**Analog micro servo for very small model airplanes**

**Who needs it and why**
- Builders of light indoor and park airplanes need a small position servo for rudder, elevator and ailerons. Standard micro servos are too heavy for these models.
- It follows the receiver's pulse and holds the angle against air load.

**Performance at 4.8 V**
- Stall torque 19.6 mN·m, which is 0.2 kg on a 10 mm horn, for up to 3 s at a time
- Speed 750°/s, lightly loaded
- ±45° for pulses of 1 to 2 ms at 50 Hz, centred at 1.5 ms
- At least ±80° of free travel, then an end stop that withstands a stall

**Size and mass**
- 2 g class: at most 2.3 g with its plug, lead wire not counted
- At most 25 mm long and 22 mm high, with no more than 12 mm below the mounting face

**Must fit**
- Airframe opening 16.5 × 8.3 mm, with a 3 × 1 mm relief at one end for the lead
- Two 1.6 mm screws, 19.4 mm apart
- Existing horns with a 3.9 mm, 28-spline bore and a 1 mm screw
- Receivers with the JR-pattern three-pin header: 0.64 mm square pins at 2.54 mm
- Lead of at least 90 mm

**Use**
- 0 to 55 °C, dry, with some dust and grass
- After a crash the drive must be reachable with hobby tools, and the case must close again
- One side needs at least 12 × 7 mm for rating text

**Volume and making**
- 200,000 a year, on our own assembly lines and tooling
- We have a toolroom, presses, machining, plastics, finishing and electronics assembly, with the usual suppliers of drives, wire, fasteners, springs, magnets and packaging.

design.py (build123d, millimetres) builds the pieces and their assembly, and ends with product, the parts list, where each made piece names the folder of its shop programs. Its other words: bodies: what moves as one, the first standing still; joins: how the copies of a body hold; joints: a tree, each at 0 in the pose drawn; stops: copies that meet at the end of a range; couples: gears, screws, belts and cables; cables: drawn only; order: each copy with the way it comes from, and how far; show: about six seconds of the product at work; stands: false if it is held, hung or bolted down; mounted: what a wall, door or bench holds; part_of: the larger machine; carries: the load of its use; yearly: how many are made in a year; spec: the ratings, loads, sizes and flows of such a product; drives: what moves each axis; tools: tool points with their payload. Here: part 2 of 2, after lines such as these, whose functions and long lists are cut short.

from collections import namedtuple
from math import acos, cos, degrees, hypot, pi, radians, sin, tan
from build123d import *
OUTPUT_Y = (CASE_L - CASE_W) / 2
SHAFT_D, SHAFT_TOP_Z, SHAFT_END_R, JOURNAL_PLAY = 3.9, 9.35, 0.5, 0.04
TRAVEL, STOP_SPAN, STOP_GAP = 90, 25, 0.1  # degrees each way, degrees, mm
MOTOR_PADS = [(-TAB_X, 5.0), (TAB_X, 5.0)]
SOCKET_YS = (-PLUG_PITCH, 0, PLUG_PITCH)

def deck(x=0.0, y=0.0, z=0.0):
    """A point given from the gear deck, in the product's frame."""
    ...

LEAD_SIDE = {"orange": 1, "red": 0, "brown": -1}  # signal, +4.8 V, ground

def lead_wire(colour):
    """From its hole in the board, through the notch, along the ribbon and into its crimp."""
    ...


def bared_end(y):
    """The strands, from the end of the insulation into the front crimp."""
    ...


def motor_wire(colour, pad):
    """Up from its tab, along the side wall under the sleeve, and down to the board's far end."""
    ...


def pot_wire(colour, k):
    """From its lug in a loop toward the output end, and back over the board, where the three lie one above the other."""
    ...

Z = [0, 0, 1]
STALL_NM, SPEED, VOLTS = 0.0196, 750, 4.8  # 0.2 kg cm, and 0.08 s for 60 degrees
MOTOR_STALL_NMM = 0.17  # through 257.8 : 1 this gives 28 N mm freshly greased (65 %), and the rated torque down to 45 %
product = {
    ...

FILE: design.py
    "drives": [{"joint": "output", "by": ["Motor stator-1", "Motor rotor-1"], "rated": STALL_NM, "peak": STALL_NM, "speed": SPEED, "brake": False}],
    "tools": [{"on": "Output gear-1", "at": deck(0, OUTPUT_Y, SHAFT_TOP_Z), "payload_kg": 0.2}],  # it acts on a 10 mm horn, which is not fitted
    # Rails: 4.8 V, 0.15 A at stall, from the receiver by the red and brown wires to J1 and the analog servo chip U1;
    #   2.5 V, 1 mA, from U1's regulator to the potentiometer.
    # Motor: U1's bridge (0.3 A), by the red and black inner wires. Potentiometer: 2.5 V, wiper to U1, foot to R5, by the red, white and black ones.
    # Command: a pulse of 1 to 2 ms at 50 Hz, by the orange wire to U1. There is no brake or stop button; without pulses the motor coasts.
    "cables": [
        *[lead_wire(colour) for colour in LEAD_SIDE],
        *[bared_end(y) for y in SOCKET_YS],
        *[motor_wire(colour, pad) for colour, pad in zip(("red", "black"), MOTOR_PADS)],
        *[pot_wire(colour, k) for k, colour in enumerate(("red", "white", "black"))],
    ],
    "order": [
        {"put": ["Middle body-1"]},
        {"put": ["Gear pin-1"], "from": Z, "travel": 8},
        {"put": ["Motor stator-1", "Motor rotor-1", "Motor pinion-1"], "from": [0, 0, -1], "travel": 12},
        {"put": ["Potentiometer body-1", "Potentiometer shaft-1"], "from": [0, 0, -1], "travel": 16},
        {"put": ["First gear-1"], "from": Z, "travel": 8},
        {"put": ["Second gear-1"], "from": Z, "travel": 8},
        {"put": ["Third gear-1"], "from": Z, "travel": 8},
        # onto the flat, its lug midway between the stops, with the shaft's back end on an anvil; then teeth, axles and journal are greased
        {"put": ["Output gear-1"], "from": Z, "travel": 8},
        {"put": ["Gear cover-1"], "from": Z, "travel": 12},
        # beside the case, the board takes its eight wires and is laid in the open shell; a drop of glue holds the lead in its notch
        {"group": "base", "steps": [{"put": ["Bottom shell-1"]}, {"put": ["Control board-1"], "from": Z, "travel": 6},
                                    {"put": ["Insulating film-1"], "from": Z, "travel": 6}]},
        {"put": ["@base"], "from": [0, 0, -1], "travel": 6},
        {"put": ["Case screw-1", "Case screw-2"], "from": [0, 0, -1], "travel": 14},
        {"put": ["Label-1"], "from": [1, 0, 0], "travel": 5},
        {"put": ["Plug housing-1", "Socket contact-1", "Socket contact-2", "Socket contact-3"], "from": Z, "travel": 22},
    ],
    "show": [{"move": {"output": angle}, "seconds": seconds} for angle, seconds in ((45, 0.8), (-45, 1.2), (TRAVEL, 1.4), (-TRAVEL, 1.8), (0, 1))],
    "stands": False, "mounted": ["Gear cover-1"], "part_of": "radio-controlled airplane",
    "carries": [{"on": ["Output gear-1"], "newtons": 2, "way": [0, 1, 0]}],  # the pushrod's side force; its torque stands under "loads"
    "spec": {
        "grams": 2.3,
        "size": [None, 23, 20],
        "volts": VOLTS,
        "work": [{"drive": "rotor", "by": "motor", "out": "output", "travel": 2 * TRAVEL, "newtons": 1000 * STALL_NM, "rated": MOTOR_STALL_NMM}],
        "loads": [{"joint": "output", "newton_metres": STALL_NM}],
    },
}
